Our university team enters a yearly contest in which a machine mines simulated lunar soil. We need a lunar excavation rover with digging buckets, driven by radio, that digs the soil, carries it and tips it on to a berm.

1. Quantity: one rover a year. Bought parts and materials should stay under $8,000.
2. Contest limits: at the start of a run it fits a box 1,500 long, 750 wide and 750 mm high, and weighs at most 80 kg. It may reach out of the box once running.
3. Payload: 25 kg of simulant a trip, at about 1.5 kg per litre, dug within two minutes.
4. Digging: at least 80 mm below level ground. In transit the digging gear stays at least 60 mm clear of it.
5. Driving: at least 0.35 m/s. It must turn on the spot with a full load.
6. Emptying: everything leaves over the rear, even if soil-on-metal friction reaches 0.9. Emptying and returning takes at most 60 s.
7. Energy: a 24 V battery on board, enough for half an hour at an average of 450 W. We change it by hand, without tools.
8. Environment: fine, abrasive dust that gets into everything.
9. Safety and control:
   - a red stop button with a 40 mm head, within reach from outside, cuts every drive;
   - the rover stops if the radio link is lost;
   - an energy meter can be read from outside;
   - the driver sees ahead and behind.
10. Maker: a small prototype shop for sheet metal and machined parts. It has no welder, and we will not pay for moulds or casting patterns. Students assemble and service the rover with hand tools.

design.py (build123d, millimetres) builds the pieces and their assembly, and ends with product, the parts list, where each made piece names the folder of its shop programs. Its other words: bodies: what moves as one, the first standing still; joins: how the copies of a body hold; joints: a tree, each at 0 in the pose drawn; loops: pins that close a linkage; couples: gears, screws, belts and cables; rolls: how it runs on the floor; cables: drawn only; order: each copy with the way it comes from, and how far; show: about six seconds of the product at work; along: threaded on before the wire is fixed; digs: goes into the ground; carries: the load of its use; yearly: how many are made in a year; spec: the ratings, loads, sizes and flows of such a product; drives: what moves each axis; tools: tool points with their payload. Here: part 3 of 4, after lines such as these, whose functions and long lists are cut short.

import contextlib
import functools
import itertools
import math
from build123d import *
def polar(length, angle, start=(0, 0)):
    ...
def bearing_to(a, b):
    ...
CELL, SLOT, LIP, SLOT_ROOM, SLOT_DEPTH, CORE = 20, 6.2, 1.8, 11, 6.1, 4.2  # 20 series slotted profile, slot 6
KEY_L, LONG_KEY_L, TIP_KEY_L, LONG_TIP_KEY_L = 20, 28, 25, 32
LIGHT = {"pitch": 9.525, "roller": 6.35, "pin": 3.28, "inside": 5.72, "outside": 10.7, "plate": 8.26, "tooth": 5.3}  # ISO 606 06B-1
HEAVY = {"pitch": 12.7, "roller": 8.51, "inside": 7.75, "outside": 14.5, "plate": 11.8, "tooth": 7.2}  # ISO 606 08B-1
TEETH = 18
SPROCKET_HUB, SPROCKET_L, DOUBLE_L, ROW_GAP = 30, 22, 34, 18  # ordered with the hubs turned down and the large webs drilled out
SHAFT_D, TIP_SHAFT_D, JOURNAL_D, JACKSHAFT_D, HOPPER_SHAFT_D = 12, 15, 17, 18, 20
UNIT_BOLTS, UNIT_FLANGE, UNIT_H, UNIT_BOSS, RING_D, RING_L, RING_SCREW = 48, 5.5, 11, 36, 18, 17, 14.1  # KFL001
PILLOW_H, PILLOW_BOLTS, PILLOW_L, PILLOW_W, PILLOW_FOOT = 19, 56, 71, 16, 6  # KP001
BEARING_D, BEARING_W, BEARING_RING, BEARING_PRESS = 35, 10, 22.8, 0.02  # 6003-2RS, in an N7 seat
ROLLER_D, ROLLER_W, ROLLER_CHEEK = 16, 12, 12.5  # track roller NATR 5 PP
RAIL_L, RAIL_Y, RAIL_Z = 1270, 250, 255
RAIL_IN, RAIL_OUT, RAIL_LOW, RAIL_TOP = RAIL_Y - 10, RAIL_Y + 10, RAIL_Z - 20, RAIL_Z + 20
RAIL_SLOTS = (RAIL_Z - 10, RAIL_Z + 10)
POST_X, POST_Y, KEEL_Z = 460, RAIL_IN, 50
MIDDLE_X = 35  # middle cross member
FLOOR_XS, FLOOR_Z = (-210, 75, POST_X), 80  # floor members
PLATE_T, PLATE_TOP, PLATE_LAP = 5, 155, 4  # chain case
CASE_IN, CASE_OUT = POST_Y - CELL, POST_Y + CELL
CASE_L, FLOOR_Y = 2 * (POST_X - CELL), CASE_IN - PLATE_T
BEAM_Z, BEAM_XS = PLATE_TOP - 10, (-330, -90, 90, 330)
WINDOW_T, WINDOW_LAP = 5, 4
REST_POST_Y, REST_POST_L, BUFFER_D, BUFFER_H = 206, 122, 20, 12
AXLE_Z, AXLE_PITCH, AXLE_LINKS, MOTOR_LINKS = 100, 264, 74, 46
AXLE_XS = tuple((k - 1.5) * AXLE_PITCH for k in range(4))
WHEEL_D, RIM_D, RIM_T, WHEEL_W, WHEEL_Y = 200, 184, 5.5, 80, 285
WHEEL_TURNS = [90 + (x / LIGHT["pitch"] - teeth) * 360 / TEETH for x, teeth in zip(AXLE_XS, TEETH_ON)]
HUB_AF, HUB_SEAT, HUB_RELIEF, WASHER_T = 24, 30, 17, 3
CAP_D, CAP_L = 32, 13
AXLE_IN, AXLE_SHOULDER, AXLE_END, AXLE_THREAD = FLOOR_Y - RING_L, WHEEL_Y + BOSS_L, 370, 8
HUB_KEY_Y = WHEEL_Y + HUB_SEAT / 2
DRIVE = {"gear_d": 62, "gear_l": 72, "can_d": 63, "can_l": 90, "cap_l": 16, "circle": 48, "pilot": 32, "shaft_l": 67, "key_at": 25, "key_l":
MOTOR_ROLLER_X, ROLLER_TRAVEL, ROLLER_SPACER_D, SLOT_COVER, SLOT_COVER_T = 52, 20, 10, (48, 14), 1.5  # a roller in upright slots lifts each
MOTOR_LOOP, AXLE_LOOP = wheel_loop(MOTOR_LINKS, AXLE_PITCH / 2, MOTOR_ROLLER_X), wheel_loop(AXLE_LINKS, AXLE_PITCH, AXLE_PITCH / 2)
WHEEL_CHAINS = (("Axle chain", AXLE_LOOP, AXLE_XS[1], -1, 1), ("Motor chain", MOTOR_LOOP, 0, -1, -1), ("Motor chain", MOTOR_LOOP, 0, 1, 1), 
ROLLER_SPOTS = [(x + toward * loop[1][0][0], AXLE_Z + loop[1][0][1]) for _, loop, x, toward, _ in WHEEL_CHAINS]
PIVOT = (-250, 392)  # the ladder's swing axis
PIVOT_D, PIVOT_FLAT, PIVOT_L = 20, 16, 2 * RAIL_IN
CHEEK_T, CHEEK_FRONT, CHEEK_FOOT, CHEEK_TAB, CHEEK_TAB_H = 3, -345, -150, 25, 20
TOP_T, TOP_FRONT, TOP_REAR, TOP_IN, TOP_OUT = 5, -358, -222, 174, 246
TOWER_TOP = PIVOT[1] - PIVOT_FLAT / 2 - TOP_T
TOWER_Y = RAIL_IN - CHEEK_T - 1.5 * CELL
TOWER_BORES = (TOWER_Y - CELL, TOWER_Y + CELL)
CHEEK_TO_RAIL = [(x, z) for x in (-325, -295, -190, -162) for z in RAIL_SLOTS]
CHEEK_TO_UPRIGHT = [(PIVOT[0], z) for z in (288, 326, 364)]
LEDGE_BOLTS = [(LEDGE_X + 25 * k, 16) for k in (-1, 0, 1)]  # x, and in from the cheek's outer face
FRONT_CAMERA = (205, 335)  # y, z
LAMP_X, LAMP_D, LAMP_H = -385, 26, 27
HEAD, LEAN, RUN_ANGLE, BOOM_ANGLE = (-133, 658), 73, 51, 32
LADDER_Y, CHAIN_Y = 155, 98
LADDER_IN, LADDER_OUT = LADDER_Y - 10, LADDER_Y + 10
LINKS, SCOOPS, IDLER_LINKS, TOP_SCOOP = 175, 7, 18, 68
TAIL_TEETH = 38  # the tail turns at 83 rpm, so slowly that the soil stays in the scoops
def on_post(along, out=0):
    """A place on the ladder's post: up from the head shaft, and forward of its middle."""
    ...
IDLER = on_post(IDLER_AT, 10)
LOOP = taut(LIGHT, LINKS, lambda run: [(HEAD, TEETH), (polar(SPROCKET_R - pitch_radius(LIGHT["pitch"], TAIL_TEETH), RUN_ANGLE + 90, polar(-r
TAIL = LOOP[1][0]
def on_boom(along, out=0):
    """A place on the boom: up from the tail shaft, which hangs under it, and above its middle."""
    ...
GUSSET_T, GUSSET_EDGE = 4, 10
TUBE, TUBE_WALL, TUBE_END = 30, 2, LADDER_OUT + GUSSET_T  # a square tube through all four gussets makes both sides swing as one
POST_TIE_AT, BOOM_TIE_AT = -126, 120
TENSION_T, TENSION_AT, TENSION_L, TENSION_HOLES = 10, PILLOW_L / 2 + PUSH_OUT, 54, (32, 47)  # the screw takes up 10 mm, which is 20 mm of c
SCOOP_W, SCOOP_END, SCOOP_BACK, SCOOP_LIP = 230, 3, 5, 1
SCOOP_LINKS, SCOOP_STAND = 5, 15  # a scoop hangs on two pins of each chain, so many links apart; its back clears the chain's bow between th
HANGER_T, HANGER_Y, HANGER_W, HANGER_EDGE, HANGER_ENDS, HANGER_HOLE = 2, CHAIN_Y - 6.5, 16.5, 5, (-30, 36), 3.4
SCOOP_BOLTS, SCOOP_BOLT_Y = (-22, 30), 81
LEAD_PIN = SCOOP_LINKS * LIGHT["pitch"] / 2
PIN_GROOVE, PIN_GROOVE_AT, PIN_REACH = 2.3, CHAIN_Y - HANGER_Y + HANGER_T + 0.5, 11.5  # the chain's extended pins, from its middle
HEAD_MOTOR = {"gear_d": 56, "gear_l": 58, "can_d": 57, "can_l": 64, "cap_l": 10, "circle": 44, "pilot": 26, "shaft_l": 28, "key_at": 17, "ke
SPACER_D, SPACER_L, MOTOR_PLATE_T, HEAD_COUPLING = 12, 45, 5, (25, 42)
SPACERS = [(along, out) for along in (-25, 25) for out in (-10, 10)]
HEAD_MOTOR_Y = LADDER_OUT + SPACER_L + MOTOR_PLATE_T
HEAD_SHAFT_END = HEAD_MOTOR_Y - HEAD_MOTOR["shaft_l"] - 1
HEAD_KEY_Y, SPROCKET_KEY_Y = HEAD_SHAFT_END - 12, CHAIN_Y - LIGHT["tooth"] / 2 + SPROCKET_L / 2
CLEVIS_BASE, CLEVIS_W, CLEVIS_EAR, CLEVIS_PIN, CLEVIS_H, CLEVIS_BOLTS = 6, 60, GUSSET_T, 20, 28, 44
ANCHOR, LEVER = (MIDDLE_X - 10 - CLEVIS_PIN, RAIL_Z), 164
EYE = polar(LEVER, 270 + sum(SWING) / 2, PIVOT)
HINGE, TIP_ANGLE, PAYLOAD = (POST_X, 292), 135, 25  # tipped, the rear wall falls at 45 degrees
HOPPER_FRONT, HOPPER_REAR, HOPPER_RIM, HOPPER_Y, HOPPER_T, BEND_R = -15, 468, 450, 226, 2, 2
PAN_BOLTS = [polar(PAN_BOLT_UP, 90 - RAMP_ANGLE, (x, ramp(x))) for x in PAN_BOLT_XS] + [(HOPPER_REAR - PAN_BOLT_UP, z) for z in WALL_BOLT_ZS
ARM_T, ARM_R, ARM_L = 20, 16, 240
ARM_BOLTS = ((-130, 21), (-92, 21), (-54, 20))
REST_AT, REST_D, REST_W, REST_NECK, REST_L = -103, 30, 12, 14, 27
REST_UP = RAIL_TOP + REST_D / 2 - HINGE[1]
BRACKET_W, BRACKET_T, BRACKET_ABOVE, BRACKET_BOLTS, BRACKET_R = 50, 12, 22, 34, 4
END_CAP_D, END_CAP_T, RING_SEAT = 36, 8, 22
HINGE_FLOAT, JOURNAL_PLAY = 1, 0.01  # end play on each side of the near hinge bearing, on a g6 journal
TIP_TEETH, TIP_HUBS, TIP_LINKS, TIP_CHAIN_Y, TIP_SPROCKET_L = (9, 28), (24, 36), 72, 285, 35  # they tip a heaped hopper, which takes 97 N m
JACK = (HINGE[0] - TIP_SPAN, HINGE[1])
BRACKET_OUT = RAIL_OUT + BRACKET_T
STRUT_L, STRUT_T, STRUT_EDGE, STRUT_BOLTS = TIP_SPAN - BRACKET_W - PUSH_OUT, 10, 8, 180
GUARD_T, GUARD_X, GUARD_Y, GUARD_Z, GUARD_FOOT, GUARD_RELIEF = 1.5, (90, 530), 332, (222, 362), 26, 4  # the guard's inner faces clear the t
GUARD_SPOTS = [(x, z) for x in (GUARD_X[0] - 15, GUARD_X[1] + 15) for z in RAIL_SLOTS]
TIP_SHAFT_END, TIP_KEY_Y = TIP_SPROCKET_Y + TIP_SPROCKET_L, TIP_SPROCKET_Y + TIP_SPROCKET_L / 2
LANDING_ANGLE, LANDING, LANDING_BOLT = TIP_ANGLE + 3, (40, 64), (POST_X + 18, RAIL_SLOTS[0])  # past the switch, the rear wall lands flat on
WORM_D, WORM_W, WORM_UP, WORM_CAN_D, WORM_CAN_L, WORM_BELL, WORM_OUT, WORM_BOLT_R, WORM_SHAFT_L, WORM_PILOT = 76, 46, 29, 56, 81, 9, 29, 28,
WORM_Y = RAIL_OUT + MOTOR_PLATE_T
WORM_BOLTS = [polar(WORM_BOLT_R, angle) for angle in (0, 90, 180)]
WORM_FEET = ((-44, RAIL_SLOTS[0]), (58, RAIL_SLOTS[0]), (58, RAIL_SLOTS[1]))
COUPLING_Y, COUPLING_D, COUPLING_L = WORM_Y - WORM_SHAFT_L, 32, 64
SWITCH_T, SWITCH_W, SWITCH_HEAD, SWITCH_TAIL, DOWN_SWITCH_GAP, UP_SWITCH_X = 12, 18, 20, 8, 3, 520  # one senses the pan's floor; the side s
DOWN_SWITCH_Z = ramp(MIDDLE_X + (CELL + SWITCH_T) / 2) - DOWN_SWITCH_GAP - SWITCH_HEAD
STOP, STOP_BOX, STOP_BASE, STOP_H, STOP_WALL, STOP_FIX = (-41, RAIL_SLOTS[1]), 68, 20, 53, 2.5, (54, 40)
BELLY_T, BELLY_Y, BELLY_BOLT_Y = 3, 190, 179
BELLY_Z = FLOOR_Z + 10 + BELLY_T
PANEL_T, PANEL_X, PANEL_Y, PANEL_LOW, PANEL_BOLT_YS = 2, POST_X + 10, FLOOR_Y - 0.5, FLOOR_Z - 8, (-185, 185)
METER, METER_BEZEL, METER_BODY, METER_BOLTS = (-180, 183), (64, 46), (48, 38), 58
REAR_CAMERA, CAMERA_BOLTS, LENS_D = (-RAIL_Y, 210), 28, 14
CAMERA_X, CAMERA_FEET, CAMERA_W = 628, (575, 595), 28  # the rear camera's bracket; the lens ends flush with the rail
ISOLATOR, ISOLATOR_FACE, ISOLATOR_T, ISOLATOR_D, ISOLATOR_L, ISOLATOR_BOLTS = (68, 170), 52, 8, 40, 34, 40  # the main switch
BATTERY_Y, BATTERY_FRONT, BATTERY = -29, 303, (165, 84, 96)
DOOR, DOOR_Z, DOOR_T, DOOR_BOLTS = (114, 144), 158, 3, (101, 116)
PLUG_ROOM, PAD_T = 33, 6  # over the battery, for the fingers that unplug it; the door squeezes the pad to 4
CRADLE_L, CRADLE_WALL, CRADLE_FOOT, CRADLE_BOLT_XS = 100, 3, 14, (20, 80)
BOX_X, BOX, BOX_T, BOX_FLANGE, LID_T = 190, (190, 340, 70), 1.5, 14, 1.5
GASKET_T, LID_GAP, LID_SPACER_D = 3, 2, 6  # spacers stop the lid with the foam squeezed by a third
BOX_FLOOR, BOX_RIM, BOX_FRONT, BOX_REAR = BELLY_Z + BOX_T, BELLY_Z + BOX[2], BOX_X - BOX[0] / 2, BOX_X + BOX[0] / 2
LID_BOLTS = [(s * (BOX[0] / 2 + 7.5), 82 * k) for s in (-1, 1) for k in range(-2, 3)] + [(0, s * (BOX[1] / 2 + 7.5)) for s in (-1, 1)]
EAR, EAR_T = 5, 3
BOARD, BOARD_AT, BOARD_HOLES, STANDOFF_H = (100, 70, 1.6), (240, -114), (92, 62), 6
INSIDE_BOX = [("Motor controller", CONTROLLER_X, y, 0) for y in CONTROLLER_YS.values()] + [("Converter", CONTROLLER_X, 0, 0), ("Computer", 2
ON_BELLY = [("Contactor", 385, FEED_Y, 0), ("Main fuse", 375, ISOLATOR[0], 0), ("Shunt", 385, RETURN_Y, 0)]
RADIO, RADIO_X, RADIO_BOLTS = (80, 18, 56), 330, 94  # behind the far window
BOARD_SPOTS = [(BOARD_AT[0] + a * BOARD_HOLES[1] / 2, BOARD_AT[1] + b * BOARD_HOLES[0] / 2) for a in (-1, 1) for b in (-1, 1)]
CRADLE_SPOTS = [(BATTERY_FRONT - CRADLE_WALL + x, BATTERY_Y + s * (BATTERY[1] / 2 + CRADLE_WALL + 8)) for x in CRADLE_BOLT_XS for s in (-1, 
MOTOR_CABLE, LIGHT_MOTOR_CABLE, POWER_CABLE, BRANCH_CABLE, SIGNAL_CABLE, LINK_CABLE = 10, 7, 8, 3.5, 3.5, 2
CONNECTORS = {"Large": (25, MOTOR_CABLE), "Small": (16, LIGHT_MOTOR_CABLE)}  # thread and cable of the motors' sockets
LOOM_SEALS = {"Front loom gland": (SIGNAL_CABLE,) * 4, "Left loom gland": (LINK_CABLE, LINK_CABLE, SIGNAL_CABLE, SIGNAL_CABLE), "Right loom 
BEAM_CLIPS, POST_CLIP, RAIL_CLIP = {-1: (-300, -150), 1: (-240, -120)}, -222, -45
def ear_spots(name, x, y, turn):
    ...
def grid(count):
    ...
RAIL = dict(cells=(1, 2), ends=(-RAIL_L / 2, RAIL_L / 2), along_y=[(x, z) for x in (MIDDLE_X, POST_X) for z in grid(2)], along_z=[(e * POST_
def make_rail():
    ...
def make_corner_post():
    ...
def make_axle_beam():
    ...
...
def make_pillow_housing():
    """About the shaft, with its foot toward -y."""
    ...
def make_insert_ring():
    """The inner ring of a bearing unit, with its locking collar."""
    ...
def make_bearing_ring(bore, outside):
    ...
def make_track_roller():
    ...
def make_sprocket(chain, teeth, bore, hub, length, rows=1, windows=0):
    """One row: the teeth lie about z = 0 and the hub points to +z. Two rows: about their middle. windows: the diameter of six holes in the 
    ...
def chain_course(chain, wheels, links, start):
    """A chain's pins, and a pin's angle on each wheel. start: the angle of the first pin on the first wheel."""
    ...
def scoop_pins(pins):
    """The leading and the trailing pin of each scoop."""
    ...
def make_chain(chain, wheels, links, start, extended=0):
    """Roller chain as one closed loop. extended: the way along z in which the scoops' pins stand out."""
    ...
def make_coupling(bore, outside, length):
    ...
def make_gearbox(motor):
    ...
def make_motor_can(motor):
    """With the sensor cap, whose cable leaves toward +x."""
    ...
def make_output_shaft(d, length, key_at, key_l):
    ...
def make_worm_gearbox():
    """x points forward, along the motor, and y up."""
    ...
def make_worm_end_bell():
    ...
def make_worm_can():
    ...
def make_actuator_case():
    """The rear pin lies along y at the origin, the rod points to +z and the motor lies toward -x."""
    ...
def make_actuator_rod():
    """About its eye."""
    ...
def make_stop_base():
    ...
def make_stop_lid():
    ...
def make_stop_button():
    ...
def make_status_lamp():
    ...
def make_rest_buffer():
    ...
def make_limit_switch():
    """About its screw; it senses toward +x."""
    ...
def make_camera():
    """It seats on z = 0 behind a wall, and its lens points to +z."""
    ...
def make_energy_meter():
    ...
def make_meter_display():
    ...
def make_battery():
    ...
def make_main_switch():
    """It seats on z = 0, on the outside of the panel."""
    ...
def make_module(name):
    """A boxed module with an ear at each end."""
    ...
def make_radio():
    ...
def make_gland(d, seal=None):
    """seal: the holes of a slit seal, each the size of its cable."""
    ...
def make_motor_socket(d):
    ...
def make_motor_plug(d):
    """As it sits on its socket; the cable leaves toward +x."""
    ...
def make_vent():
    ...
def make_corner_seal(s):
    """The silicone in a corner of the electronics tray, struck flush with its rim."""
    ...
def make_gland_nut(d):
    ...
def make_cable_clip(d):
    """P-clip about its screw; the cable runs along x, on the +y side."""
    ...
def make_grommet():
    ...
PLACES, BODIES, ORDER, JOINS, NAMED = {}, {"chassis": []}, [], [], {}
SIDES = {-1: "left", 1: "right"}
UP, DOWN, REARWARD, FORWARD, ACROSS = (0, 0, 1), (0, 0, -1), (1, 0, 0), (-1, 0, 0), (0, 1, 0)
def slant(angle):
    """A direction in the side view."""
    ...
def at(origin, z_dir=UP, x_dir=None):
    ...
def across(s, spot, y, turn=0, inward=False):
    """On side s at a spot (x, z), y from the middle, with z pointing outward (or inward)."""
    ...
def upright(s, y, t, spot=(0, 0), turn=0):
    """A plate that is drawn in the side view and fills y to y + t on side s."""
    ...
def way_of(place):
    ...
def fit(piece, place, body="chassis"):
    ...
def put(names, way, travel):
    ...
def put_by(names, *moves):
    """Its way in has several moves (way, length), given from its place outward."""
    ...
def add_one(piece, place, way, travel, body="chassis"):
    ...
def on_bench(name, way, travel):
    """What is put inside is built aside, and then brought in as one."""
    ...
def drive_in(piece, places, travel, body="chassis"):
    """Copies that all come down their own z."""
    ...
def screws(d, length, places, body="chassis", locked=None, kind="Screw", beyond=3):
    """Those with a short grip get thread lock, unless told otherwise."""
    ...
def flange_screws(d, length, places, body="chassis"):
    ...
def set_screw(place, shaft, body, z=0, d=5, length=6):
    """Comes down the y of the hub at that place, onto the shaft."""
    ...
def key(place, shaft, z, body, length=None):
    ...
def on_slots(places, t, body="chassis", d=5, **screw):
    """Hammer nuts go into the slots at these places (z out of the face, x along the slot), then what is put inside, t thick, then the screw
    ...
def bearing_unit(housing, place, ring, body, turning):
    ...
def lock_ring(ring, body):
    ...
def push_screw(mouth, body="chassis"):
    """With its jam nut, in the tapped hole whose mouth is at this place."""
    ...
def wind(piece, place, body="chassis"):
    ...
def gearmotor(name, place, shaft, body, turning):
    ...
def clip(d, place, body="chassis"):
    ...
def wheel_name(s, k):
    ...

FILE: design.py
def lay_chain_case(s):
    side, out, inward = SIDES[s], (0, s, 0), (0, -s, 0)
    motor = f"{side} drive"
    add_one("Inner axle plate", upright(s, FLOOR_Y, PLATE_T), out, 20)
    screws(5, 16, [across(s, (x, FLOOR_Z), CASE_IN) for x in FLOOR_XS[:2]])
    shaft = across(s, (0, AXLE_Z), FLOOR_Y, 90)
    put(gearmotor("Drive motor", shaft, shaft, "chassis", motor), inward, DRIVE["shaft_l"] + 3)
    screws(5, 12, [across(s, spot, CASE_IN) for spot in DRIVE_BOLTS])
    key(shaft, SHAFT_D, DRIVE["key_at"], motor, LONG_KEY_L)
    sprocket = across(s, (0, AXLE_Z), POST_Y, 90)
    NAMED[motor, "sprocket"] = add_one("Double sprocket", sprocket, out, 45, motor)
    set_screw(sprocket, SHAFT_D, motor)
    ring_turn = 90 + 90 * s  # set screws upward
    for k, x in enumerate(AXLE_XS):
        body, spot, turn = wheel_name(s, k), (x, AXLE_Z), WHEEL_TURNS[k]
        ring = across(s, spot, FLOOR_Y, 180 - ring_turn, inward=True)
        bearing_unit("Flange bearing housing", across(s, spot, FLOOR_Y, inward=True), ring, "chassis", body)
        screws(5, 12, [across(s, (x + e * UNIT_BOLTS / 2, AXLE_Z), FLOOR_Y - UNIT_FLANGE, inward=True) for e in (-1, 1)])
        with on_bench(f"{body} axle", out, 40):
            axle = across(s, spot, 0, turn)
            add_one("Axle", axle, out, 10, body)
            key(axle, SHAFT_D, POST_Y, body, LONG_KEY_L)
            if k in (1, 2):
                NAMED[body, "sprocket"] = add_one("Double sprocket", across(s, spot, POST_Y, turn), inward, 65, body)
                set_screw(across(s, spot, POST_Y, turn), SHAFT_D, body)
            else:
                sprocket = across(s, spot, POST_Y + ROW_GAP / 2 * (1 if k == 0 else -1), turn, inward=k == 0)
                NAMED[body, "sprocket"] = add_one("Sprocket", sprocket, inward, 65, body)
                set_screw(sprocket, SHAFT_D, body, SPROCKET_L / 2)
        lock_ring(ring, body)
    for k, ((piece, _, x, toward, row), spot) in enumerate(zip(WHEEL_CHAINS, ROLLER_SPOTS)):
        y, (inner, outer) = POST_Y + row * ROW_GAP / 2, ("Long", "Short")[::row]
        NAMED[wheel_name(s, k), "chain"] = wind(piece, at((x, s * y, AXLE_Z), (0, -toward, 0), (toward, 0, 0)))
        add_one("Slot cover", upright(s, FLOOR_Y - SLOT_COVER_T, SLOT_COVER_T, spot, 90), inward, 10)
        screws(5, 60, [across(s, spot, FLOOR_Y - SLOT_COVER_T, inward=True)])
        for part, start in ((f"{inner} roller spacer", CASE_IN), ("Track roller", y), (f"{outer} roller spacer", y + ROLLER_W / 2)):
            add_one(part, across(s, spot, start), out, 60)
    put([fit("Corner post", at((e * POST_X, s * POST_Y, 0), (e, 0, 0), UP)) for e in (-1, 1)], out, 45)
    beam = add_one("Axle beam", Pos(0, s * POST_Y, BEAM_Z), out, 45)
    add_one("Outer axle plate", Rot(0, 0, 90 - 90 * s) * upright(1, CASE_OUT, PLATE_T), out, 115)  # pockets inward
    face = CASE_OUT + PLATE_T
    screws(5, 50, [across(s, spot, face) for spot in CASE_BOLTS])
    screws(5, 60, [across(s, (POST_X, FLOOR_Z), face)])
    drive_in("Slot cover", [across(s, spot, face, 90) for spot in ROLLER_SPOTS], 12)
    drive_in("Lock nut M5", [across(s, spot, face + SLOT_COVER_T) for spot in ROLLER_SPOTS], 12)
    add_one("Chain cover", Pos(0, s * POST_Y, KEEL_Z), DOWN, 20)
    screws(5, 50, [across(s, spot, face) for spot in COVER_BOLTS])
    for x, body in [(x, wheel_name(s, k)) for k, x in enumerate(AXLE_XS)] + [(0, motor)]:
        unit, ring = across(s, (x, AXLE_Z), face), across(s, (x, AXLE_Z), face, ring_turn)
        put([fit("Flange bearing housing", unit), fit("Flange bearing ring", ring, body)], out, 110)
        screws(5, 12, [unit * Pos(e * UNIT_BOLTS / 2, 0, UNIT_FLANGE) for e in (-1, 1)])
        lock_ring(ring, body)
    JOINS.append([add_one("Side window", upright(s, RAIL_Y - WINDOW_T / 2, WINDOW_T), UP, 95), beam, "rests"])
    for x in BEAM_CLIPS[s]:
        clip(SIGNAL_CABLE, at((x, s * (POST_Y - 10), PLATE_TOP), UP, (-s, 0, 0)))


def lay_modules(modules, floor, length):
    put([fit(name, Pos(x, y, floor) * Rot(0, 0, turn)) for name, x, y, turn in modules], UP, 80)
    screws(3, length, [Pos(*spot, floor + EAR_T) for module in modules for spot in ear_spots(*module)])


def lay_electrics():
    with on_slots([at((x, y, FLOOR_Z + 10), UP, ACROSS) for x, y in BELLY_BOLTS], BELLY_T):
        add_one("Belly plate", Pos(0, 0, FLOOR_Z + 10), UP, 160)
    with on_bench("electronics box", UP, 150):
        tray = add_one("Electronics tray", Pos(BOX_X, 0, BELLY_Z), UP, 10)
        JOINS.extend([nut, tray, "press"] for nut in drive_in("Clinch nut M3", [at((BOX_X + x, y, BOX_RIM - BOX_T), DOWN) for x, y in LID_BOLTS], 5))
        for s, side in SIDES.items():
            for turn in (0, 180):
                seal = fit(f"{side.title()} corner seal", Pos(BOX_X, 0, BELLY_Z) * Rot(0, 0, turn))
                ORDER.append({"put": [seal], "in_place": "poured"})
                JOINS.append([seal, tray, "glue"])
        for piece, d, spots in (*[(f"{size} motor socket", CONNECTORS[size][0], spots) for size, spots in MOTOR_SOCKETS.items()], ("Cable gland", 16, POWER_GLANDS), ("Vent", 16, [VENT]),
                                *[(name, 25, [spot]) for name, spot in zip(LOOM_SEALS, LOOM_GLANDS)]):
            way = FORWARD if spots[0][0] < BOX_X else REARWARD
            drive_in(piece, [at(spot, way, UP if "socket" in piece else ACROSS) for spot in spots], 12)
            drive_in(f"Gland nut M{d}", [at(spot, way, ACROSS) * Rot(180, 0, 0) * Pos(0, 0, BOX_T) for spot in spots], 10)
    lay_modules(INSIDE_BOX, BOX_FLOOR, 8)
    drive_in("Standoff", [Pos(*spot, BOX_FLOOR) for spot in BOARD_SPOTS], 10)
    add_one("Interface board", Pos(*BOARD_AT, BOX_FLOOR + STANDOFF_H) * Rot(0, 0, 90), UP, 70)
    screws(3, 6, [Pos(*spot, BOX_FLOOR + STANDOFF_H + BOARD[2]) for spot in BOARD_SPOTS])
    lay_modules(ON_BELLY, BELLY_Z, 6)
    add_one("Battery cradle", Pos(BATTERY_FRONT - CRADLE_WALL, BATTERY_Y, BELLY_Z), UP, 150)
    screws(4, 16, [Pos(*spot, BELLY_Z + CRADLE_WALL + 2) for spot in CRADLE_SPOTS])
    drive_in("Lock nut M4", [at((*spot, BELLY_Z - BELLY_T), DOWN) for spot in CRADLE_SPOTS], 12)
    radio = Pos(RADIO_X, POST_Y - 10, PLATE_TOP)
    with on_slots([radio * Pos(e * RADIO_BOLTS / 2, 0) for e in (-1, 1)], 2 * EAR_T, locked=False):  # thread lock would crack its case
        add_one("Radio", radio, UP, 90)


def lay_lid():
    """Once all that enters by a gland is wired."""
    add_one("Lid gasket", Pos(BOX_X, 0, BOX_RIM), UP, 130)
    drive_in("Lid spacer", [Pos(BOX_X + x, y, BOX_RIM) for x, y in LID_BOLTS], 10)
    add_one("Electronics lid", Pos(BOX_X, 0, BOX_RIM + LID_GAP), UP, 130)
    screws(3, 8, [Pos(BOX_X + x, y, BOX_RIM + LID_GAP + LID_T) for x, y in LID_BOLTS])


def lay_plugs():
    for size, spots in MOTOR_SOCKETS.items():
        put_by([fit(f"{size} motor plug", at(spot, FORWARD, UP)) for spot in spots], (FORWARD, 12), (UP, 75), (REARWARD, 20))


def camera(place, t):
    add_one("Camera", place, way_of(place * Rot(180, 0, 0)), 12)
    screws(3, 8, [place * Pos(e * CAMERA_BOLTS / 2, 0, t) for e in (-1, 1)])


def lay_deck():
    for s in SIDES:
        add_one("Rail", Pos(0, s * RAIL_Y, RAIL_Z), UP, 30)
        flange_screws(5, 50, [Pos(x, s * RAIL_Y, RAIL_TOP) for x, _ in RAIL["along_z"]])
    with on_bench("middle member", UP, 90):
        add_one("Middle cross member", at((MIDDLE_X, 0, RAIL_Z), UP, ACROSS), UP, 10)
        for s in SIDES:
            add_one("Rest post", at((MIDDLE_X, s * REST_POST_Y, RAIL_TOP), REARWARD, UP), UP, 20)
            flange_screws(5, 50, [at((MIDDLE_X, s * REST_POST_Y + y, RAIL_LOW), DOWN) for y in grid(2)])
            NAMED[s, "buffer"] = add_one("Rest buffer", Pos(MIDDLE_X, s * (REST_POST_Y + 10), RAIL_TOP + REST_POST_L), UP, 15)
            clevis = at((MIDDLE_X - 10, s * LADDER_Y, RAIL_Z), FORWARD, UP)
            with on_slots([clevis * Pos(x, y) * Rot(0, 0, 90) for x, y in CLEVIS_SPOTS], CLEVIS_BASE):
                add_one("Actuator clevis", clevis, FORWARD, 20)
        switch = at((MIDDLE_X + 10, REST_POST_Y - 10, DOWN_SWITCH_Z), REARWARD, UP)
        with on_slots([switch], SWITCH_T):
            add_one("Limit switch", switch, REARWARD, 20)
    face = PANEL_X + PANEL_T
    with on_bench("rear wall", REARWARD, 190):
        add_one("Rear cross member", at((POST_X, 0, RAIL_Z), UP, ACROSS), UP, 10)
        with on_slots([at((POST_X, y, RAIL_LOW), DOWN, ACROSS) for y in PANEL_BOLT_YS], PANEL_T):
            with on_bench("rear panel", DOWN, 20):
                panel = add_one("Rear panel", Pos(PANEL_X, 0, 0), UP, 10)
                JOINS.extend([nut, panel, "press"] for nut in drive_in("Clinch nut M4", [at((PANEL_X, *spot), FORWARD) for spot in DOOR_SPOTS], 5))
        add_one("Main switch", at((face, *ISOLATOR), REARWARD, UP), REARWARD, 40)
        screws(4, 16, [at((face + ISOLATOR_T, *spot), REARWARD) for spot in ISOLATOR_SPOTS])
        drive_in("Lock nut M4", [at((PANEL_X, *spot), FORWARD, UP) for spot in ISOLATOR_SPOTS], 10)
        meter = at((face, *METER), REARWARD, ACROSS)
        put([fit("Energy meter", meter), fit("Meter display", meter)], REARWARD, 30)
        screws(3, 10, [at((face + 2, *spot), REARWARD) for spot in METER_SPOTS])
        drive_in("Lock nut M3", [at((PANEL_X, *spot), FORWARD, UP) for spot in METER_SPOTS], 8)
        for spot in (PANEL_GROMMET, CAMERA_GROMMET):
            add_one("Grommet", at((PANEL_X, *spot), REARWARD), REARWARD, 8)
    wall = ORDER.pop()
    with on_slots([at((PANEL_X, y, FLOOR_Z), REARWARD, ACROSS) for y in PANEL_BOLT_YS], PANEL_T):
        ORDER.append(wall)
    for s in SIDES:
        flange_screws(5, 30, [across(s, (x, z), RAIL_OUT) for x in (MIDDLE_X, POST_X) for z in RAIL_SLOTS])
        with on_slots([across(s, LANDING_BOLT, RAIL_IN, inward=True)], CELL, kind="Flange screw"):
            add_one("Hopper stop", upright(s, RAIL_IN - CELL, CELL, LANDING_BOLT), UP, 45)
    switch = at((UP_SWITCH_X, RAIL_Y, RAIL_LOW), DOWN, REARWARD)
    with on_slots([switch], SWITCH_T):
        add_one("Limit switch", switch * Rot(0, 0, 90), DOWN, 20)
    with on_slots([at((x, REAR_CAMERA[0], RAIL_LOW), DOWN, REARWARD) for x in CAMERA_FEET], PANEL_T):
        with on_bench("rear camera", DOWN, 30):
            add_one("Camera bracket", Pos(0, REAR_CAMERA[0], 0), DOWN, 10)
            camera(at((CAMERA_X, *REAR_CAMERA), REARWARD, UP), PANEL_T)
    add_one("Battery", Pos(BATTERY_FRONT, BATTERY_Y, BELLY_Z), REARWARD, 180)
    with on_bench("door", REARWARD, 20):
        door = add_one("Battery door", at((face, BATTERY_Y, DOOR_Z), REARWARD, ACROSS), REARWARD, 10)
        JOINS.append([add_one("Door pad", at((face - PAD_T, BATTERY_Y, BELLY_Z + BATTERY[2] / 2), REARWARD, ACROSS), FORWARD, 10), door, "glue"])
    drive_in("Thumb screw", [at((face + DOOR_T, *spot), REARWARD) for spot in DOOR_SPOTS], 12)


def lay_tower(s):
    with on_slots([across(s, spot, RAIL_IN, inward=True) for spot in CHEEK_TO_RAIL], CHEEK_T, beyond=55):
        with on_bench(f"{SIDES[s]} tower", (0, -s, 0), 30):
            add_one("Tower upright", at((PIVOT[0], s * TOWER_Y, 0), REARWARD, UP), UP, 10)
            with on_slots([across(s, spot, RAIL_IN - CHEEK_T, 90) for spot in CHEEK_TO_UPRIGHT], CHEEK_T):
                add_one(f"{SIDES[s].title()} tower cheek", Pos(0, s * RAIL_IN, 0), (0, s, 0), 70)
            if s > 0:
                camera(at((CHEEK_FRONT + CHEEK_T, *FRONT_CAMERA), FORWARD, UP), CHEEK_T)
    add_one("Tower top", Pos(0, 0, TOWER_TOP + TOP_T * (s < 0)) * Rot(90 - 90 * s, 0, 0), UP, 20)
    screws(5, 16, [Pos(x, s * (RAIL_IN - y), TOWER_TOP + TOP_T) for x, y in LEDGE_BOLTS], locked=False)
    put_by([fit("Lock nut M5", at((x, s * (RAIL_IN - y), TOWER_TOP - CHEEK_T), DOWN)) for x, y in LEDGE_BOLTS], (DOWN, 10), ((0, -s, 0), 60))


LOOP_START = TOP_SCOOP - SCOOP_LINKS * 180 / TEETH
LOOP_PINS, LOOP_TURNS = chain_course(LIGHT, LOOP, LINKS, LOOP_START)
LOOP_SHAFTS = {"head shaft": (HEAD, LOOP_TURNS[0]), "tail shaft": (TAIL, LOOP_TURNS[1]), "idler shaft": (IDLER, LOOP_TURNS[2])}
SCOOP_COLOURS = ("Yellow", "Orange", "Orange", "Grey", "Grey", "Grey", "Blue")


def loop_ring(s, body):
    return across(s, LOOP_SHAFTS[body][0], LADDER_IN if body == "idler shaft" else LADDER_Y + 4, (BOOM_ANGLE + 180 if body == "tail shaft" else LEAN) + 90 - 90 * s, inward=True)


def lay_ladder_side(s):
    out, inward = (0, s, 0), (0, -s, 0)
    add_one("Ladder gusset", upright(s, LADDER_IN - GUSSET_T, GUSSET_T), inward, 10, "ladder")
    for piece, spot, angle in (("Ladder post", on_post(0), LEAN), ("Ladder boom", on_boom(0), BOOM_ANGLE)):
        NAMED[s, piece] = add_one(piece, at((spot[0], s * LADDER_Y, spot[1]), slant(angle + 90), slant(angle)), out, 30, "ladder")
    add_one("Ladder gusset", upright(s, LADDER_OUT, GUSSET_T), out, 10, "ladder")
    screws(5, 35, [across(s, spot, LADDER_OUT + GUSSET_T) for spot in GUSSET_BOLTS], "ladder")
    drive_in("Lock nut M5", [across(s, spot, LADDER_IN - GUSSET_T, inward=True) for spot in GUSSET_BOLTS], 10, "ladder")
    bearing_unit("Pillow block housing", upright(s, LADDER_Y, 0, HEAD, LEAN), loop_ring(s, "head shaft"), "ladder", "head shaft")
    bolts = [at((x, s * LADDER_Y, z), slant(LEAN - 90), slant(LEAN)) for x, z in (on_post(e * PILLOW_BOLTS / 2, -CELL) for e in (-1, 1))]
    flange_screws(5, 55, bolts, "ladder")
    drive_in("Lock nut M5", [bolt * Rot(180, 0, 0) * Pos(0, 0, 2 * CELL + PILLOW_FOOT) for bolt in bolts], 12, "ladder")
    unit = across(s, IDLER, LADDER_IN, LEAN, inward=True)
    with on_slots([unit * Pos(e * UNIT_BOLTS / 2, 0) for e in (-1, 1)], UNIT_FLANGE, "ladder"):
        bearing_unit("Flange bearing housing", unit, loop_ring(s, "idler shaft"), "ladder", "idler shaft")
    x, z = on_boom(0, -CELL)
    underside = at((x, s * LADDER_Y, z), slant(BOOM_ANGLE - 90), slant(BOOM_ANGLE))
    with on_slots([underside * Pos(e * PILLOW_BOLTS / 2, 0) for e in (-1, 1)], PILLOW_FOOT, "ladder"):
        bearing_unit("Pillow block housing", upright(s, LADDER_Y, 0, TAIL, BOOM_ANGLE + 180), loop_ring(s, "tail shaft"), "ladder", "tail shaft")
    with on_slots([underside * Pos(TENSION_AT + x, 0) for x in TENSION_HOLES], TENSION_T, "ladder"):
        with on_bench(f"{SIDES[s]} tensioner", way_of(underside), 20):
            block = underside * Pos(TENSION_AT, 0, TENSION_T / 2)
            add_one("Tension block", block, way_of(block), 10, "ladder")
            push_screw(block * at((0, 0, 0), FORWARD, ACROSS), "ladder")


def lay_scoop(k, leading, trailing):
    way = bearing_to(trailing, leading)
    place = upright(1, 0, 0, polar(-LEAD_PIN, way, leading), way)  # x is the way it travels, y points out of the loop
    for s, side in SIDES.items():
        add_one(f"{side.title()} scoop hanger", place * Pos(0, 0, -s * HANGER_Y), (0, -s, 0), 10, "ladder")
        put([fit("Small E-clip", across(s, spot, CHAIN_Y - PIN_GROOVE_AT - 0.025, way + 90, inward=True), "ladder") for spot in (leading, trailing)], slant(way - 90), 6)
    NAMED["scoop", k] = add_one(f"{SCOOP_COLOURS[k]} scoop", place * SCOOP_SIDE.location.inverse(), slant(way + 90), 30, "ladder")
    spots = [(x, s * SCOOP_BOLT_Y) for x in SCOOP_BOLTS for s in SIDES]
    drive_in("Flange screw M4x16", [place * at((x, SCOOP_STAND + SCOOP_BACK, z), ACROSS) for x, z in spots], 65, "ladder")
    nuts = [fit("Lock nut M4", place * at((x, SCOOP_STAND - HANGER_T, z), (0, -1, 0), REARWARD), "ladder") for x, z in spots]
    put_by(nuts, (slant(way - 90), 10), (slant(way), 85), (slant(way + 90), 80))

def lay_ladder():
    lay_ladder_side(-1)
    add_one("Torque tube", across(1, PIVOT, 0, LEAN), ACROSS, 35, "ladder")
    for body, (spot, turn) in LOOP_SHAFTS.items():
        with on_bench(body, ACROSS, 30):
            shaft = across(1, spot, 0, turn)
            add_one(body.capitalize(), shaft, UP, 10, body)
            for s in SIDES:
                key(shaft, SHAFT_D, s * SPROCKET_KEY_Y, body)
                sprocket = across(s, spot, CHAIN_Y, turn)
                NAMED[body, s] = add_one("Tail sprocket" if body == "tail shaft" else "Sprocket", sprocket, (0, s, 0), 115, body)
                set_screw(sprocket, SHAFT_D, body, SPROCKET_L / 2)
    with on_bench("right ladder side", ACROSS, 120):
        lay_ladder_side(1)
    for (x, z), angle, out in ((on_post(POST_TIE_AT, CELL), LEAN, LEAN + 90), (on_boom(BOOM_TIE_AT, -CELL), BOOM_ANGLE, BOOM_ANGLE - 90)):
        with on_slots([at((x, s * LADDER_Y, z), slant(out), slant(angle)) for s in SIDES], CELL, "ladder", kind="Flange screw"):
            add_one("Ladder tie", at((x, 0, z), slant(out), ACROSS) * Pos(0, 0, 10), slant(out), 40, "ladder")
    add_one("Pivot bush", across(-1, PIVOT, TUBE_END, LEAN, inward=True), (0, -1, 0), 30, "ladder")
    add_one("Pivot shaft", at((PIVOT[0], 0, PIVOT[1]), UP, ACROSS), ACROSS, 420)
    add_one("Pivot bush", across(1, PIVOT, TUBE_END, LEAN, inward=True), ACROSS, 100, "ladder")
    for body in LOOP_SHAFTS:
        for s in SIDES:
            lock_ring(loop_ring(s, body), body)
    turn = LOOP_TURNS[0]
    key(across(1, HEAD, 0, turn), SHAFT_D, HEAD_KEY_Y, "head shaft")
    coupling = across(1, HEAD, HEAD_SHAFT_END + 0.5, turn)
    add_one("Head coupling", coupling, ACROSS, 25, "head shaft")
    posts = [across(1, on_post(*spot), LADDER_OUT, LEAN) for spot in SPACERS]
    with on_slots(posts, SPACER_L + MOTOR_PLATE_T, "ladder"):
        drive_in("Motor spacer", posts, 20, "ladder")
        with on_bench("head drive", ACROSS, 35):
            shaft = across(1, HEAD, HEAD_MOTOR_Y, turn, inward=True)
            put(gearmotor("Head motor", across(1, HEAD, HEAD_MOTOR_Y, LEAN + 180, inward=True), shaft, "ladder", "head shaft"), ACROSS, 10)
            plate = upright(1, HEAD_MOTOR_Y - MOTOR_PLATE_T, MOTOR_PLATE_T, HEAD, LEAN)
            add_one("Head motor plate", plate, (0, -1, 0), 35, "ladder")
            screws(5, 12, [plate * Pos(*spot, MOTOR_PLATE_T) for spot in HEAD_BOLTS], "ladder")
            key(shaft, SHAFT_D, HEAD_MOTOR["key_at"], "head shaft", HEAD_MOTOR["key_l"])
    for e in (-1, 1):
        set_screw(coupling, SHAFT_D, "head shaft", e * HEAD_COUPLING[1] / 4)
    clip(MOTOR_CABLE, across(1, on_post(POST_CLIP, -10), LADDER_OUT, LEAN), "ladder")
    for s in SIDES:
        NAMED["scoop chain", s] = wind(f"{SIDES[s].title()} scoop chain", upright(s, CHAIN_Y, 0), "ladder")
    for k, pins in enumerate(scoop_pins(LOOP_PINS)):
        lay_scoop(k, *pins)


def pin(s, spot, body):
    place = across(s, spot, LADDER_OUT + GUSSET_T, 90)
    drive_in("Clevis pin", [place], 36, body)
    add_one("E-clip", place * Pos(0, 0, -PIN_GRIP - 0.725), DOWN, 10, body)


ACTUATOR_ANGLE = bearing_to(ANCHOR, EYE)


def lay_actuator(s):
    places = [at((x, s * LADDER_Y, z), slant(ACTUATOR_ANGLE), slant(ACTUATOR_ANGLE - 90)) for x, z in (ANCHOR, EYE)]
    NAMED[s, "actuator"] = put([fit("Actuator case", places[0], f"{SIDES[s]} actuator"), fit("Actuator rod", places[1], f"{SIDES[s]} rod")], UP, 220)
    pin(s, ANCHOR, "chassis")


TIP_WHEELS = [(HINGE, TIP_TEETH[1]), (JACK, TIP_TEETH[0])]
JACK_TURN = chain_course(HEAVY, TIP_WHEELS, TIP_LINKS, 0)[1][1]


def bracket(s, spot, body):
    with on_slots([across(s, (spot[0] + x, spot[1] + z), RAIL_OUT) for x, z in BRACKET_SPOTS], BRACKET_T):
        with on_bench(f"{SIDES[s]} {body} bracket", (0, s, 0), 65):
            place = across(s, spot, RAIL_OUT, 90 + 90 * s)
            plate = add_one("Bearing bracket", place, (0, s, 0), 10)
            seat = place * Pos(0, 0, BRACKET_T - BEARING_W)
            outer, _ = put([fit("Hinge bearing outer ring", seat), fit("Hinge bearing inner ring", seat, body)], (0, s, 0), 12)
    JOINS.append([outer, plate, "press"])


def tip_sprocket(piece, spot, turn, body, shaft):
    bore, middle, length = shaft["keys"][-1]
    key(across(1, spot, 0, turn), bore, middle, body, length)
    place = across(1, spot, TIP_CHAIN_Y, turn)
    NAMED[body, "sprocket"] = add_one(piece, place, ACROSS, 40, body)
    set_screw(place, bore, body, TIP_SPROCKET_L / 2)


def lay_tip_drive():
    place, shaft = across(-1, JACK, WORM_Y, 180, inward=True), across(-1, JACK, WORM_Y, JACK_TURN, inward=True)
    with on_slots([across(-1, (JACK[0] + x, z), RAIL_OUT) for x, z in WORM_FEET], MOTOR_PLATE_T):
        with on_bench("tip motor", UP, 90):
            put(gearmotor("Tip motor", place, shaft, "chassis", "jackshaft") + [fit("Tip motor end bell", place)], UP, 10)
            add_one("Tip motor plate", upright(-1, RAIL_OUT, MOTOR_PLATE_T, JACK), ACROSS, 90)
            screws(5, 12, [place * Pos(*spot, MOTOR_PLATE_T) for spot in WORM_BOLTS])
            key(shaft, TIP_SHAFT_D, WORM_SHAFT_L - COUPLING_L / 4, "jackshaft")
    coupling = across(-1, JACK, COUPLING_Y, JACK_TURN, inward=True)
    add_one("Tip coupling", coupling, ACROSS, 40, "jackshaft")
    with on_bench("jackshaft", ACROSS, 40):
        add_one("Jackshaft", across(1, JACK, 0, JACK_TURN), UP, 10, "jackshaft")
        key(across(1, JACK, 0, JACK_TURN), TIP_SHAFT_D, JACKSHAFT["keys"][0][1], "jackshaft")
    bracket(1, JACK, "jackshaft")
    for e in (-1, 1):
        set_screw(coupling, TIP_SHAFT_D, "jackshaft", e * COUPLING_L / 4)
    tip_sprocket("Small tip sprocket", JACK, JACK_TURN, "jackshaft", JACKSHAFT)


def lay_hopper():
    place = across(1, HINGE, 0, 180)
    with on_bench("hopper", UP, 200):
        add_one("Hopper shaft", place, UP, 10, "hopper")
        for s in SIDES:
            key(place, HOPPER_SHAFT_D, s * (HOPPER_Y - ARM_T / 2), "hopper")
            arm = upright(s, HOPPER_Y - ARM_T, ARM_T, HINGE)
            add_one("Hopper arm", arm, (0, s, 0), 120, "hopper")
            set_screw(arm * Rot(0, 0, 180), HOPPER_SHAFT_D, "hopper", ARM_T / 2)
            add_one("Hopper side", upright(s, HOPPER_Y, HOPPER_T), (0, s, 0), 20, "hopper")
            screws(5, 12, [across(s, (HINGE[0] + x, HINGE[1] + z), HOPPER_Y + HOPPER_T) for x, z in ARM_BOLTS], "hopper")
            rest = across(s, (HINGE[0] + REST_AT, HINGE[1] + REST_UP), HOPPER_Y)
            NAMED[s, "rest"] = add_one("Rest wheel", rest, (0, s, 0), 20, "hopper")
            screws(5, 40, [rest * Pos(0, 0, REST_L)], "hopper", locked=True)
        add_one("Hopper pan", Pos(), UP, 160, "hopper")
        for s in SIDES:
            screws(4, 10, [across(s, spot, HOPPER_Y + HOPPER_T) for spot in PAN_BOLTS], "hopper")
            drive_in("Lock nut M4", [across(s, spot, HOPPER_Y - HOPPER_T, inward=True) for spot in PAN_BOLTS], 10, "hopper")
    for s in SIDES:
        bracket(s, HINGE, "hopper")
    x, z = HINGE[0] - BRACKET_W / 2 - STRUT_L, HINGE[1]
    with on_slots([across(1, (x + along, z + up), RAIL_OUT) for along, up in STRUT_SPOTS], STRUT_T):
        with on_bench("chain strut", ACROSS, 20):
            add_one("Chain strut", upright(1, RAIL_OUT, STRUT_T, (x, z)), ACROSS, 10)
            push_screw(at((x, RAIL_OUT + STRUT_T / 2, z), FORWARD, UP))
    add_one("Distance ring", across(1, HINGE, BRACKET_OUT), ACROSS, 50, "hopper")
    tip_sprocket("Large tip sprocket", HINGE, 180, "hopper", HOPPER_SHAFT)
    for s, y in ((-1, BRACKET_OUT + HINGE_FLOAT), (1, TIP_SHAFT_END)):
        add_one("Shaft cap", across(s, HINGE, y), (0, s, 0), 15, "hopper")
        screws(5, 20, [across(s, HINGE, y + END_CAP_T)], "hopper", locked=True)
    NAMED["tip chain"] = wind("Tip chain", upright(1, TIP_CHAIN_Y, 0))
    with on_slots([across(1, spot, RAIL_OUT) for spot in GUARD_SPOTS], 2 * GUARD_T):
        add_one("Guard back", upright(1, RAIL_OUT, GUARD_T), UP, 160)
        add_one("Chain guard", Pos(), ACROSS, 80)


def lay_stop_and_lamp():
    box = across(-1, STOP, RAIL_OUT)
    with on_slots([box * Pos(e * STOP_FIX[0] / 2, -STOP_FIX[1] / 2) for e in (-1, 1)], STOP_WALL, d=4):
        add_one("Stop box base", box, (0, -1, 0), 70)
    put([fit("Stop box lid", box), fit("Stop button", box)], (0, -1, 0), 40)
    lamp = Pos(LAMP_X, -RAIL_Y, RAIL_TOP)
    with on_slots([lamp], 0):
        add_one("Status lamp", lamp, UP, 10)


def lay_wheel(s, k):
    body, spot, turn, out = wheel_name(s, k), (AXLE_XS[k], AXLE_Z), WHEEL_TURNS[k], (0, s, 0)
    add_one("Wheel washer", across(s, spot, WHEEL_Y - WASHER_T), out, 95, body)
    key(across(s, spot, 0, turn), SHAFT_D, HUB_KEY_Y, body, LONG_KEY_L)
    add_one("Wheel hub", across(s, spot, WHEEL_Y, turn), out, 95, body)
    NAMED[body] = add_one("Wheel", across(s, spot, WHEEL_Y, turn), out, 95, body)
    add_one("Hub cap", across(s, spot, AXLE_SHOULDER), out, 30, body)
    add_one("Lock nut M8", across(s, spot, AXLE_SHOULDER + CAP_L, turn), out, 15, body)


def lay_rover():
    put([fit("Floor member", at((x, 0, FLOOR_Z), UP, ACROSS)) for x in FLOOR_XS], UP, 10)
    for s in SIDES:
        lay_chain_case(s)
    lay_electrics()
    lay_deck()
    for s in SIDES:
        lay_tower(s)
        lay_actuator(s)
    with on_bench("ladder", UP, 450):
        lay_ladder()
    screws(5, 35, [Pos(PIVOT[0], s * y, PIVOT[1] + PIVOT_FLAT / 2) for s in SIDES for y in TOWER_BORES])
    for s in SIDES:
        pin(s, EYE, "ladder")
    clip(MOTOR_CABLE, across(1, (RAIL_CLIP, RAIL_SLOTS[1]), RAIL_IN, 180, inward=True))
    lay_stop_and_lamp()
    lay_lid()
    lay_tip_drive()
    lay_plugs()
    lay_hopper()
    for s in SIDES:
        for k in range(len(AXLE_XS)):
            lay_wheel(s, k)


lay_rover()


def copies(piece, shape):
    return [place * shape for place in PLACES[piece]]


if __name__ == "__main__":
    scoop, insert_ring = make_scoop(), make_insert_ring()
    assembly = Compound(children=[
        *copies("Rail", make_rail()),  # Rail
        *copies("Corner post", make_corner_post()),  # Corner post
        *copies("Axle beam", make_axle_beam()),  # Axle beam
        *copies("Chain cover", make_chain_cover()),  # Chain cover
        *copies("Floor member", make_floor_member()),  # Floor member
        *copies("Rear cross member", make_rear_cross_member()),  # Rear cross member
        *copies("Middle cross member", make_middle_cross_member()),  # Middle cross member
        *copies("Rest post", make_rest_post()),  # Rest post
        *copies("Inner axle plate", make_inner_axle_plate()),  # Inner axle plate
        *copies("Outer axle plate", make_outer_axle_plate()),  # Outer axle plate
        *copies("Slot cover", make_slot_cover()),  # Slot cover
        *copies("Short roller spacer", make_short_roller_spacer()),  # Short roller spacer
        *copies("Long roller spacer", make_long_roller_spacer()),  # Long roller spacer
        *copies("Side window", make_side_window()),  # Side window
        *copies("Wheel", make_wheel()),  # Wheel
        *copies("Wheel hub", make_wheel_hub()),  # Wheel hub
        *copies("Hub cap", make_hub_cap()),  # Hub cap
        *copies("Axle", make_axle()),  # Axle
        *copies("Tower upright", make_tower_upright()),  # Tower upright
        *copies("Left tower cheek", make_left_tower_cheek()),  # Left tower cheek
        *copies("Right tower cheek", make_right_tower_cheek()),  # Right tower cheek
        *copies("Tower top", make_tower_top()),  # Tower top
        *copies("Pivot shaft", make_pivot_shaft()),  # Pivot shaft
        *copies("Ladder post", make_ladder_post()),  # Ladder post
        *copies("Ladder boom", make_ladder_boom()),  # Ladder boom
        *copies("Ladder tie", make_ladder_tie()),  # Ladder tie
        *copies("Ladder gusset", make_ladder_gusset()),  # Ladder gusset
        *copies("Torque tube", make_torque_tube()),  # Torque tube
        *copies("Pivot bush", make_pivot_bush()),  # Pivot bush
        *copies("Head shaft", make_head_shaft()),  # Head shaft
        *copies("Idler shaft", make_idler_shaft()),  # Idler shaft
        *copies("Tail shaft", make_tail_shaft()),  # Tail shaft
        *copies("Yellow scoop", scoop),  # Yellow scoop
        *copies("Orange scoop", scoop),  # Orange scoop
        *copies("Blue scoop", scoop),  # Blue scoop
        *copies("Grey scoop", scoop),  # Grey scoop
        *copies("Left scoop hanger", make_left_scoop_hanger()),  # Left scoop hanger
        *copies("Right scoop hanger", make_right_scoop_hanger()),  # Right scoop hanger
        *copies("Head motor plate", make_head_motor_plate()),  # Head motor plate
        *copies("Motor spacer", make_motor_spacer()),  # Motor spacer
        *copies("Tension block", make_tension_block()),  # Tension block
        *copies("Actuator clevis", make_actuator_clevis()),  # Actuator clevis
        *copies("Hopper side", make_hopper_side()),  # Hopper side
        *copies("Hopper pan", make_hopper_pan()),  # Hopper pan
        *copies("Hopper arm", make_hopper_arm()),  # Hopper arm
        *copies("Hopper shaft", make_hopper_shaft()),  # Hopper shaft
        *copies("Jackshaft", make_jackshaft()),  # Jackshaft
        *copies("Rest wheel", make_rest_wheel()),  # Rest wheel
        *copies("Bearing bracket", make_bearing_bracket()),  # Bearing bracket
        *copies("Chain strut", make_chain_strut()),  # Chain strut
        *copies("Hopper stop", make_hopper_stop()),  # Hopper stop
        *copies("Shaft cap", make_shaft_cap()),  # Shaft cap
        *copies("Distance ring", make_distance_ring()),  # Distance ring
        *copies("Tip motor plate", make_tip_motor_plate()),  # Tip motor plate
        *copies("Guard back", make_guard_back()),  # Guard back
        *copies("Chain guard", make_chain_guard()),  # Chain guard
        *copies("Belly plate", make_belly_plate()),  # Belly plate
        *copies("Rear panel", make_rear_panel()),  # Rear panel
        *copies("Camera bracket", make_camera_bracket()),  # Camera bracket
        *copies("Battery door", make_battery_door()),  # Battery door
        *copies("Door pad", make_door_pad()),  # Door pad
        *copies("Battery cradle", make_battery_cradle()),  # Battery cradle
        *copies("Electronics tray", make_electronics_tray()),  # Electronics tray
        *copies("Electronics lid", make_electronics_lid()),  # Electronics lid
        *copies("Lid gasket", make_lid_gasket()),  # Lid gasket
        *copies("Interface board", make_interface_board()),  # Interface board
        *copies("Drive motor gearbox", make_gearbox(DRIVE)),  # Drive motor gearbox
        *copies("Drive motor can", make_motor_can(DRIVE)),  # Drive motor can
        *copies("Drive motor shaft", make_output_shaft(SHAFT_D, DRIVE["shaft_l"], DRIVE["key_at"], DRIVE["key_l"])),  # Drive motor shaft
        *copies("Head motor gearbox", make_gearbox(HEAD_MOTOR)),  # Head motor gearbox
        *copies("Head motor can", make_motor_can(HEAD_MOTOR)),  # Head motor can
        *copies("Head motor shaft", make_output_shaft(SHAFT_D, HEAD_MOTOR["shaft_l"], HEAD_MOTOR["key_at"], HEAD_MOTOR["key_l"])),  # Head motor shaft
        *copies("Tip motor gearbox", make_worm_gearbox()),  # Tip motor gearbox
        *copies("Tip motor end bell", make_worm_end_bell()),  # Tip motor end bell
        *copies("Tip motor can", make_worm_can()),  # Tip motor can
        *copies("Tip motor shaft", make_output_shaft(TIP_SHAFT_D, WORM_SHAFT_L, WORM_SHAFT_L - COUPLING_L / 4, TIP_KEY_L)),  # Tip motor shaft
        *copies("Actuator case", make_actuator_case()),  # Actuator case
        *copies("Actuator rod", make_actuator_rod()),  # Actuator rod
        *copies("Sprocket", make_sprocket(LIGHT, TEETH, SHAFT_D, SPROCKET_HUB, SPROCKET_L)),  # Sprocket
        *copies("Double sprocket", make_sprocket(LIGHT, TEETH, SHAFT_D, SPROCKET_HUB, DOUBLE_L, rows=2)),  # Double sprocket
        *copies("Tail sprocket", make_sprocket(LIGHT, TAIL_TEETH, SHAFT_D, SPROCKET_HUB, SPROCKET_L, windows=26)),  # Tail sprocket
        *copies("Small tip sprocket", make_sprocket(HEAVY, TIP_TEETH[0], TIP_SHAFT_D, TIP_HUBS[0], TIP_SPROCKET_L)),  # Small tip sprocket
        *copies("Large tip sprocket", make_sprocket(HEAVY, TIP_TEETH[1], JOURNAL_D, TIP_HUBS[1], TIP_SPROCKET_L, windows=22)),  # Large tip sprocket
        *copies("Axle chain", make_chain(LIGHT, AXLE_LOOP, AXLE_LINKS, WHEEL_TURNS[2])),  # Axle chain
        *copies("Motor chain", make_chain(LIGHT, MOTOR_LOOP, MOTOR_LINKS, 90)),  # Motor chain
        *copies("Left scoop chain", make_chain(LIGHT, LOOP, LINKS, LOOP_START, -1)),  # Left scoop chain
        *copies("Right scoop chain", make_chain(LIGHT, LOOP, LINKS, LOOP_START, 1)),  # Right scoop chain
        *copies("Tip chain", make_chain(HEAVY, TIP_WHEELS, TIP_LINKS, 0)),  # Tip chain
        *copies("Head coupling", make_coupling(SHAFT_D, *HEAD_COUPLING)),  # Head coupling
        *copies("Tip coupling", make_coupling(TIP_SHAFT_D, COUPLING_D, COUPLING_L)),  # Tip coupling
        *copies("Flange bearing housing", make_flange_housing()),  # Flange bearing housing
        *copies("Flange bearing ring", insert_ring),  # Flange bearing ring
        *copies("Pillow block housing", make_pillow_housing()),  # Pillow block housing
        *copies("Pillow block ring", insert_ring),  # Pillow block ring
        *copies("Hinge bearing outer ring", make_bearing_ring(BEARING_RING + 0.2, BEARING_D)),  # Hinge bearing outer ring
        *copies("Hinge bearing inner ring", make_bearing_ring(JOURNAL_D, BEARING_RING)),  # Hinge bearing inner ring
        *copies("Track roller", make_track_roller()),  # Track roller
        *copies("Rest buffer", make_rest_buffer()),  # Rest buffer
        *copies("Stop box base", make_stop_base()),  # Stop box base
        *copies("Stop box lid", make_stop_lid()),  # Stop box lid
        *copies("Stop button", make_stop_button()),  # Stop button
        *copies("Status lamp", make_status_lamp()),  # Status lamp
        *copies("Limit switch", make_limit_switch()),  # Limit switch
        *copies("Camera", make_camera()),  # Camera
        *copies("Energy meter", make_energy_meter()),  # Energy meter
        *copies("Meter display", make_meter_display()),  # Meter display
        *copies("Battery", make_battery()),  # Battery
        *copies("Main switch", make_main_switch()),  # Main switch
        *copies("Motor controller", make_module("Motor controller")),  # Motor controller
        *copies("Computer", make_module("Computer")),  # Computer
        *copies("Fuse block", make_module("Fuse block")),  # Fuse block
        *copies("Converter", make_module("Converter")),  # Converter
        *copies("Contactor", make_module("Contactor")),  # Contactor
        *copies("Main fuse", make_module("Main fuse")),  # Main fuse
        *copies("Shunt", make_module("Shunt")),  # Shunt
        *copies("Radio", make_radio()),  # Radio
        *copies("Cable gland", make_gland(16)),  # Cable gland
        *copies("Large motor socket", make_motor_socket(CONNECTORS["Large"][0])),  # Large motor socket
        *copies("Large motor plug", make_motor_plug(CONNECTORS["Large"][0])),  # Large motor plug
        *copies("Small motor socket", make_motor_socket(CONNECTORS["Small"][0])),  # Small motor socket
        *copies("Small motor plug", make_motor_plug(CONNECTORS["Small"][0])),  # Small motor plug
        *copies("Front loom gland", make_gland(25, LOOM_SEALS["Front loom gland"])),  # Front loom gland
        *copies("Left loom gland", make_gland(25, LOOM_SEALS["Left loom gland"])),  # Left loom gland
        *copies("Right loom gland", make_gland(25, LOOM_SEALS["Right loom gland"])),  # Right loom gland
        *copies("Vent", make_vent()),  # Vent
        *copies("Left corner seal", make_corner_seal(-1)),  # Left corner seal
        *copies("Right corner seal", make_corner_seal(1)),  # Right corner seal
        *copies("Gland nut M16", make_gland_nut(16)),  # Gland nut M16
        *copies("Gland nut M25", make_gland_nut(25)),  # Gland nut M25
        *copies("Small cable clip", make_cable_clip(SIGNAL_CABLE)),  # Small cable clip
        *copies("Large cable clip", make_cable_clip(MOTOR_CABLE)),  # Large cable clip
        *copies("Grommet", make_grommet()),  # Grommet
        *copies("Standoff", make_standoff()),  # Standoff
        *copies("Wheel washer", make_wheel_washer()),  # Wheel washer
        *copies("Clinch nut M3", make_clinch_nut(3)),  # Clinch nut M3
        *copies("Clinch nut M4", make_clinch_nut(4)),  # Clinch nut M4
        *copies("Lid spacer", make_lid_spacer()),  # Lid spacer
        *copies("Clevis pin", make_clevis_pin()),  # Clevis pin
        *copies("E-clip", make_e_clip(4)),  # E-clip
        *copies("Small E-clip", make_e_clip(PIN_GROOVE)),  # Small E-clip
        *copies("Key 4x20", make_key(SHAFT_D, KEY_L)),  # Key 4x20
        *copies("Key 4x28", make_key(SHAFT_D, LONG_KEY_L)),  # Key 4x28
        *copies("Key 5x25", make_key(TIP_SHAFT_D, TIP_KEY_L)),  # Key 5x25
        *copies("Key 5x32", make_key(JOURNAL_D, LONG_TIP_KEY_L)),  # Key 5x32
        *copies("Key 6x25", make_key(HOPPER_SHAFT_D, TIP_KEY_L)),  # Key 6x25
        *copies("Slot nut M4", make_slot_nut(4)),  # Slot nut M4
        *copies("Slot nut M5", make_slot_nut(5)),  # Slot nut M5
        *copies("Nut M5", make_nut(5, locking=False)),  # Nut M5
        *copies("Lock nut M3", make_nut(3)),  # Lock nut M3
        *copies("Lock nut M4", make_nut(4)),  # Lock nut M4
        *copies("Lock nut M5", make_nut(5)),  # Lock nut M5
        *copies("Lock nut M8", make_nut(8)),  # Lock nut M8
        *copies("Push screw", make_push_screw()),  # Push screw
        *copies("Thumb screw", make_thumb_screw()),  # Thumb screw
        *copies("Set screw M4x4, thread lock", make_set_screw(4, 4)),  # Set screw M4x4, thread lock
        *copies("Set screw M5x6, thread lock", make_set_screw(5, 6)),  # Set screw M5x6, thread lock
        *copies("Screw M3x6", make_button_screw(3, 6)),  # Screw M3x6
        *copies("Screw M3x8, thread lock", make_button_screw(3, 8)),  # Screw M3x8, thread lock
        *copies("Screw M3x10", make_button_screw(3, 10)),  # Screw M3x10
        *copies("Screw M4x8", make_button_screw(4, 8)),  # Screw M4x8
        *copies("Screw M4x10", make_button_screw(4, 10)),  # Screw M4x10
        *copies("Screw M4x16", make_button_screw(4, 16)),  # Screw M4x16
        *copies("Screw M5x6, thread lock", make_button_screw(5, 6)),  # Screw M5x6, thread lock
        *copies("Screw M5x8, thread lock", make_button_screw(5, 8)),  # Screw M5x8, thread lock
        *copies("Screw M5x10", make_button_screw(5, 10)),  # Screw M5x10
        *copies("Screw M5x10, thread lock", make_button_screw(5, 10)),  # Screw M5x10, thread lock
        *copies("Screw M5x12, thread lock", make_button_screw(5, 12)),  # Screw M5x12, thread lock
        *copies("Screw M5x14, thread lock", make_button_screw(5, 14)),  # Screw M5x14, thread lock
        *copies("Screw M5x16", make_button_screw(5, 16)),  # Screw M5x16
        *copies("Screw M5x16, thread lock", make_button_screw(5, 16)),  # Screw M5x16, thread lock
        *copies("Screw M5x20, thread lock", make_button_screw(5, 20)),  # Screw M5x20, thread lock
        *copies("Screw M5x35", make_button_screw(5, 35)),  # Screw M5x35
        *copies("Screw M5x40, thread lock", make_button_screw(5, 40)),  # Screw M5x40, thread lock
        *copies("Screw M5x50", make_button_screw(5, 50)),  # Screw M5x50
        *copies("Screw M5x55", make_button_screw(5, 55)),  # Screw M5x55
        *copies("Screw M5x60", make_button_screw(5, 60)),  # Screw M5x60
        *copies("Flange screw M4x16", make_flange_screw(4, 16)),  # Flange screw M4x16
        *copies("Flange screw M5x25", make_flange_screw(5, 25)),  # Flange screw M5x25
        *copies("Flange screw M5x30", make_flange_screw(5, 30)),  # Flange screw M5x30
        *copies("Flange screw M5x50", make_flange_screw(5, 50)),  # Flange screw M5x50
        *copies("Flange screw M5x55", make_flange_screw(5, 55)),  # Flange screw M5x55
    ])

PITCHES = {3: 0.5, 4: 0.7, 5: 0.8, 8: 1.25, 16: 1.5, 25: 1.5}


def thread(d, start, end, male=False):
    return {"male": male, "d": d, "pitch": PITCHES[d], "from": list(start), "to": list(end)}


def stud(d, length):
    return [thread(d, (0, 0, 0), (0, 0, -length), True)]


def tapped_face(d, spots, depth):
    return [thread(d, (*spot, 0), (*spot, -depth)) for spot in spots]


def radial(d, outside, bore, *heights):
    return [thread(d, (0, outside / 2, z), (0, bore / 2, z)) for z in heights]


def made(material, finish, *names, folder=None):
    return {name: {"folder": folder or name.lower().replace(" ", "_"), "material": material, "finish": finish} for name in names}


def bought(name, material, finish, grams, threads=None):
    return {"bought": name, "material": material, "finish": finish, "grams": grams, **({"threads": threads} if threads else {})}


def standard(prefix, norm):
    return {piece: {"bought": f"{norm} {piece.split(',')[0].split()[-1]}"} for piece in PLACES if piece.startswith(prefix)}


BLACK, DARK_STEEL = "#202226 paint", "blackened steel"
DRIVE_MOTOR = "planetary gear motor 62 mm, 24 V, 250 W, 100:1, 40 rpm, 30 N m, long shaft, with encoder and suppression"
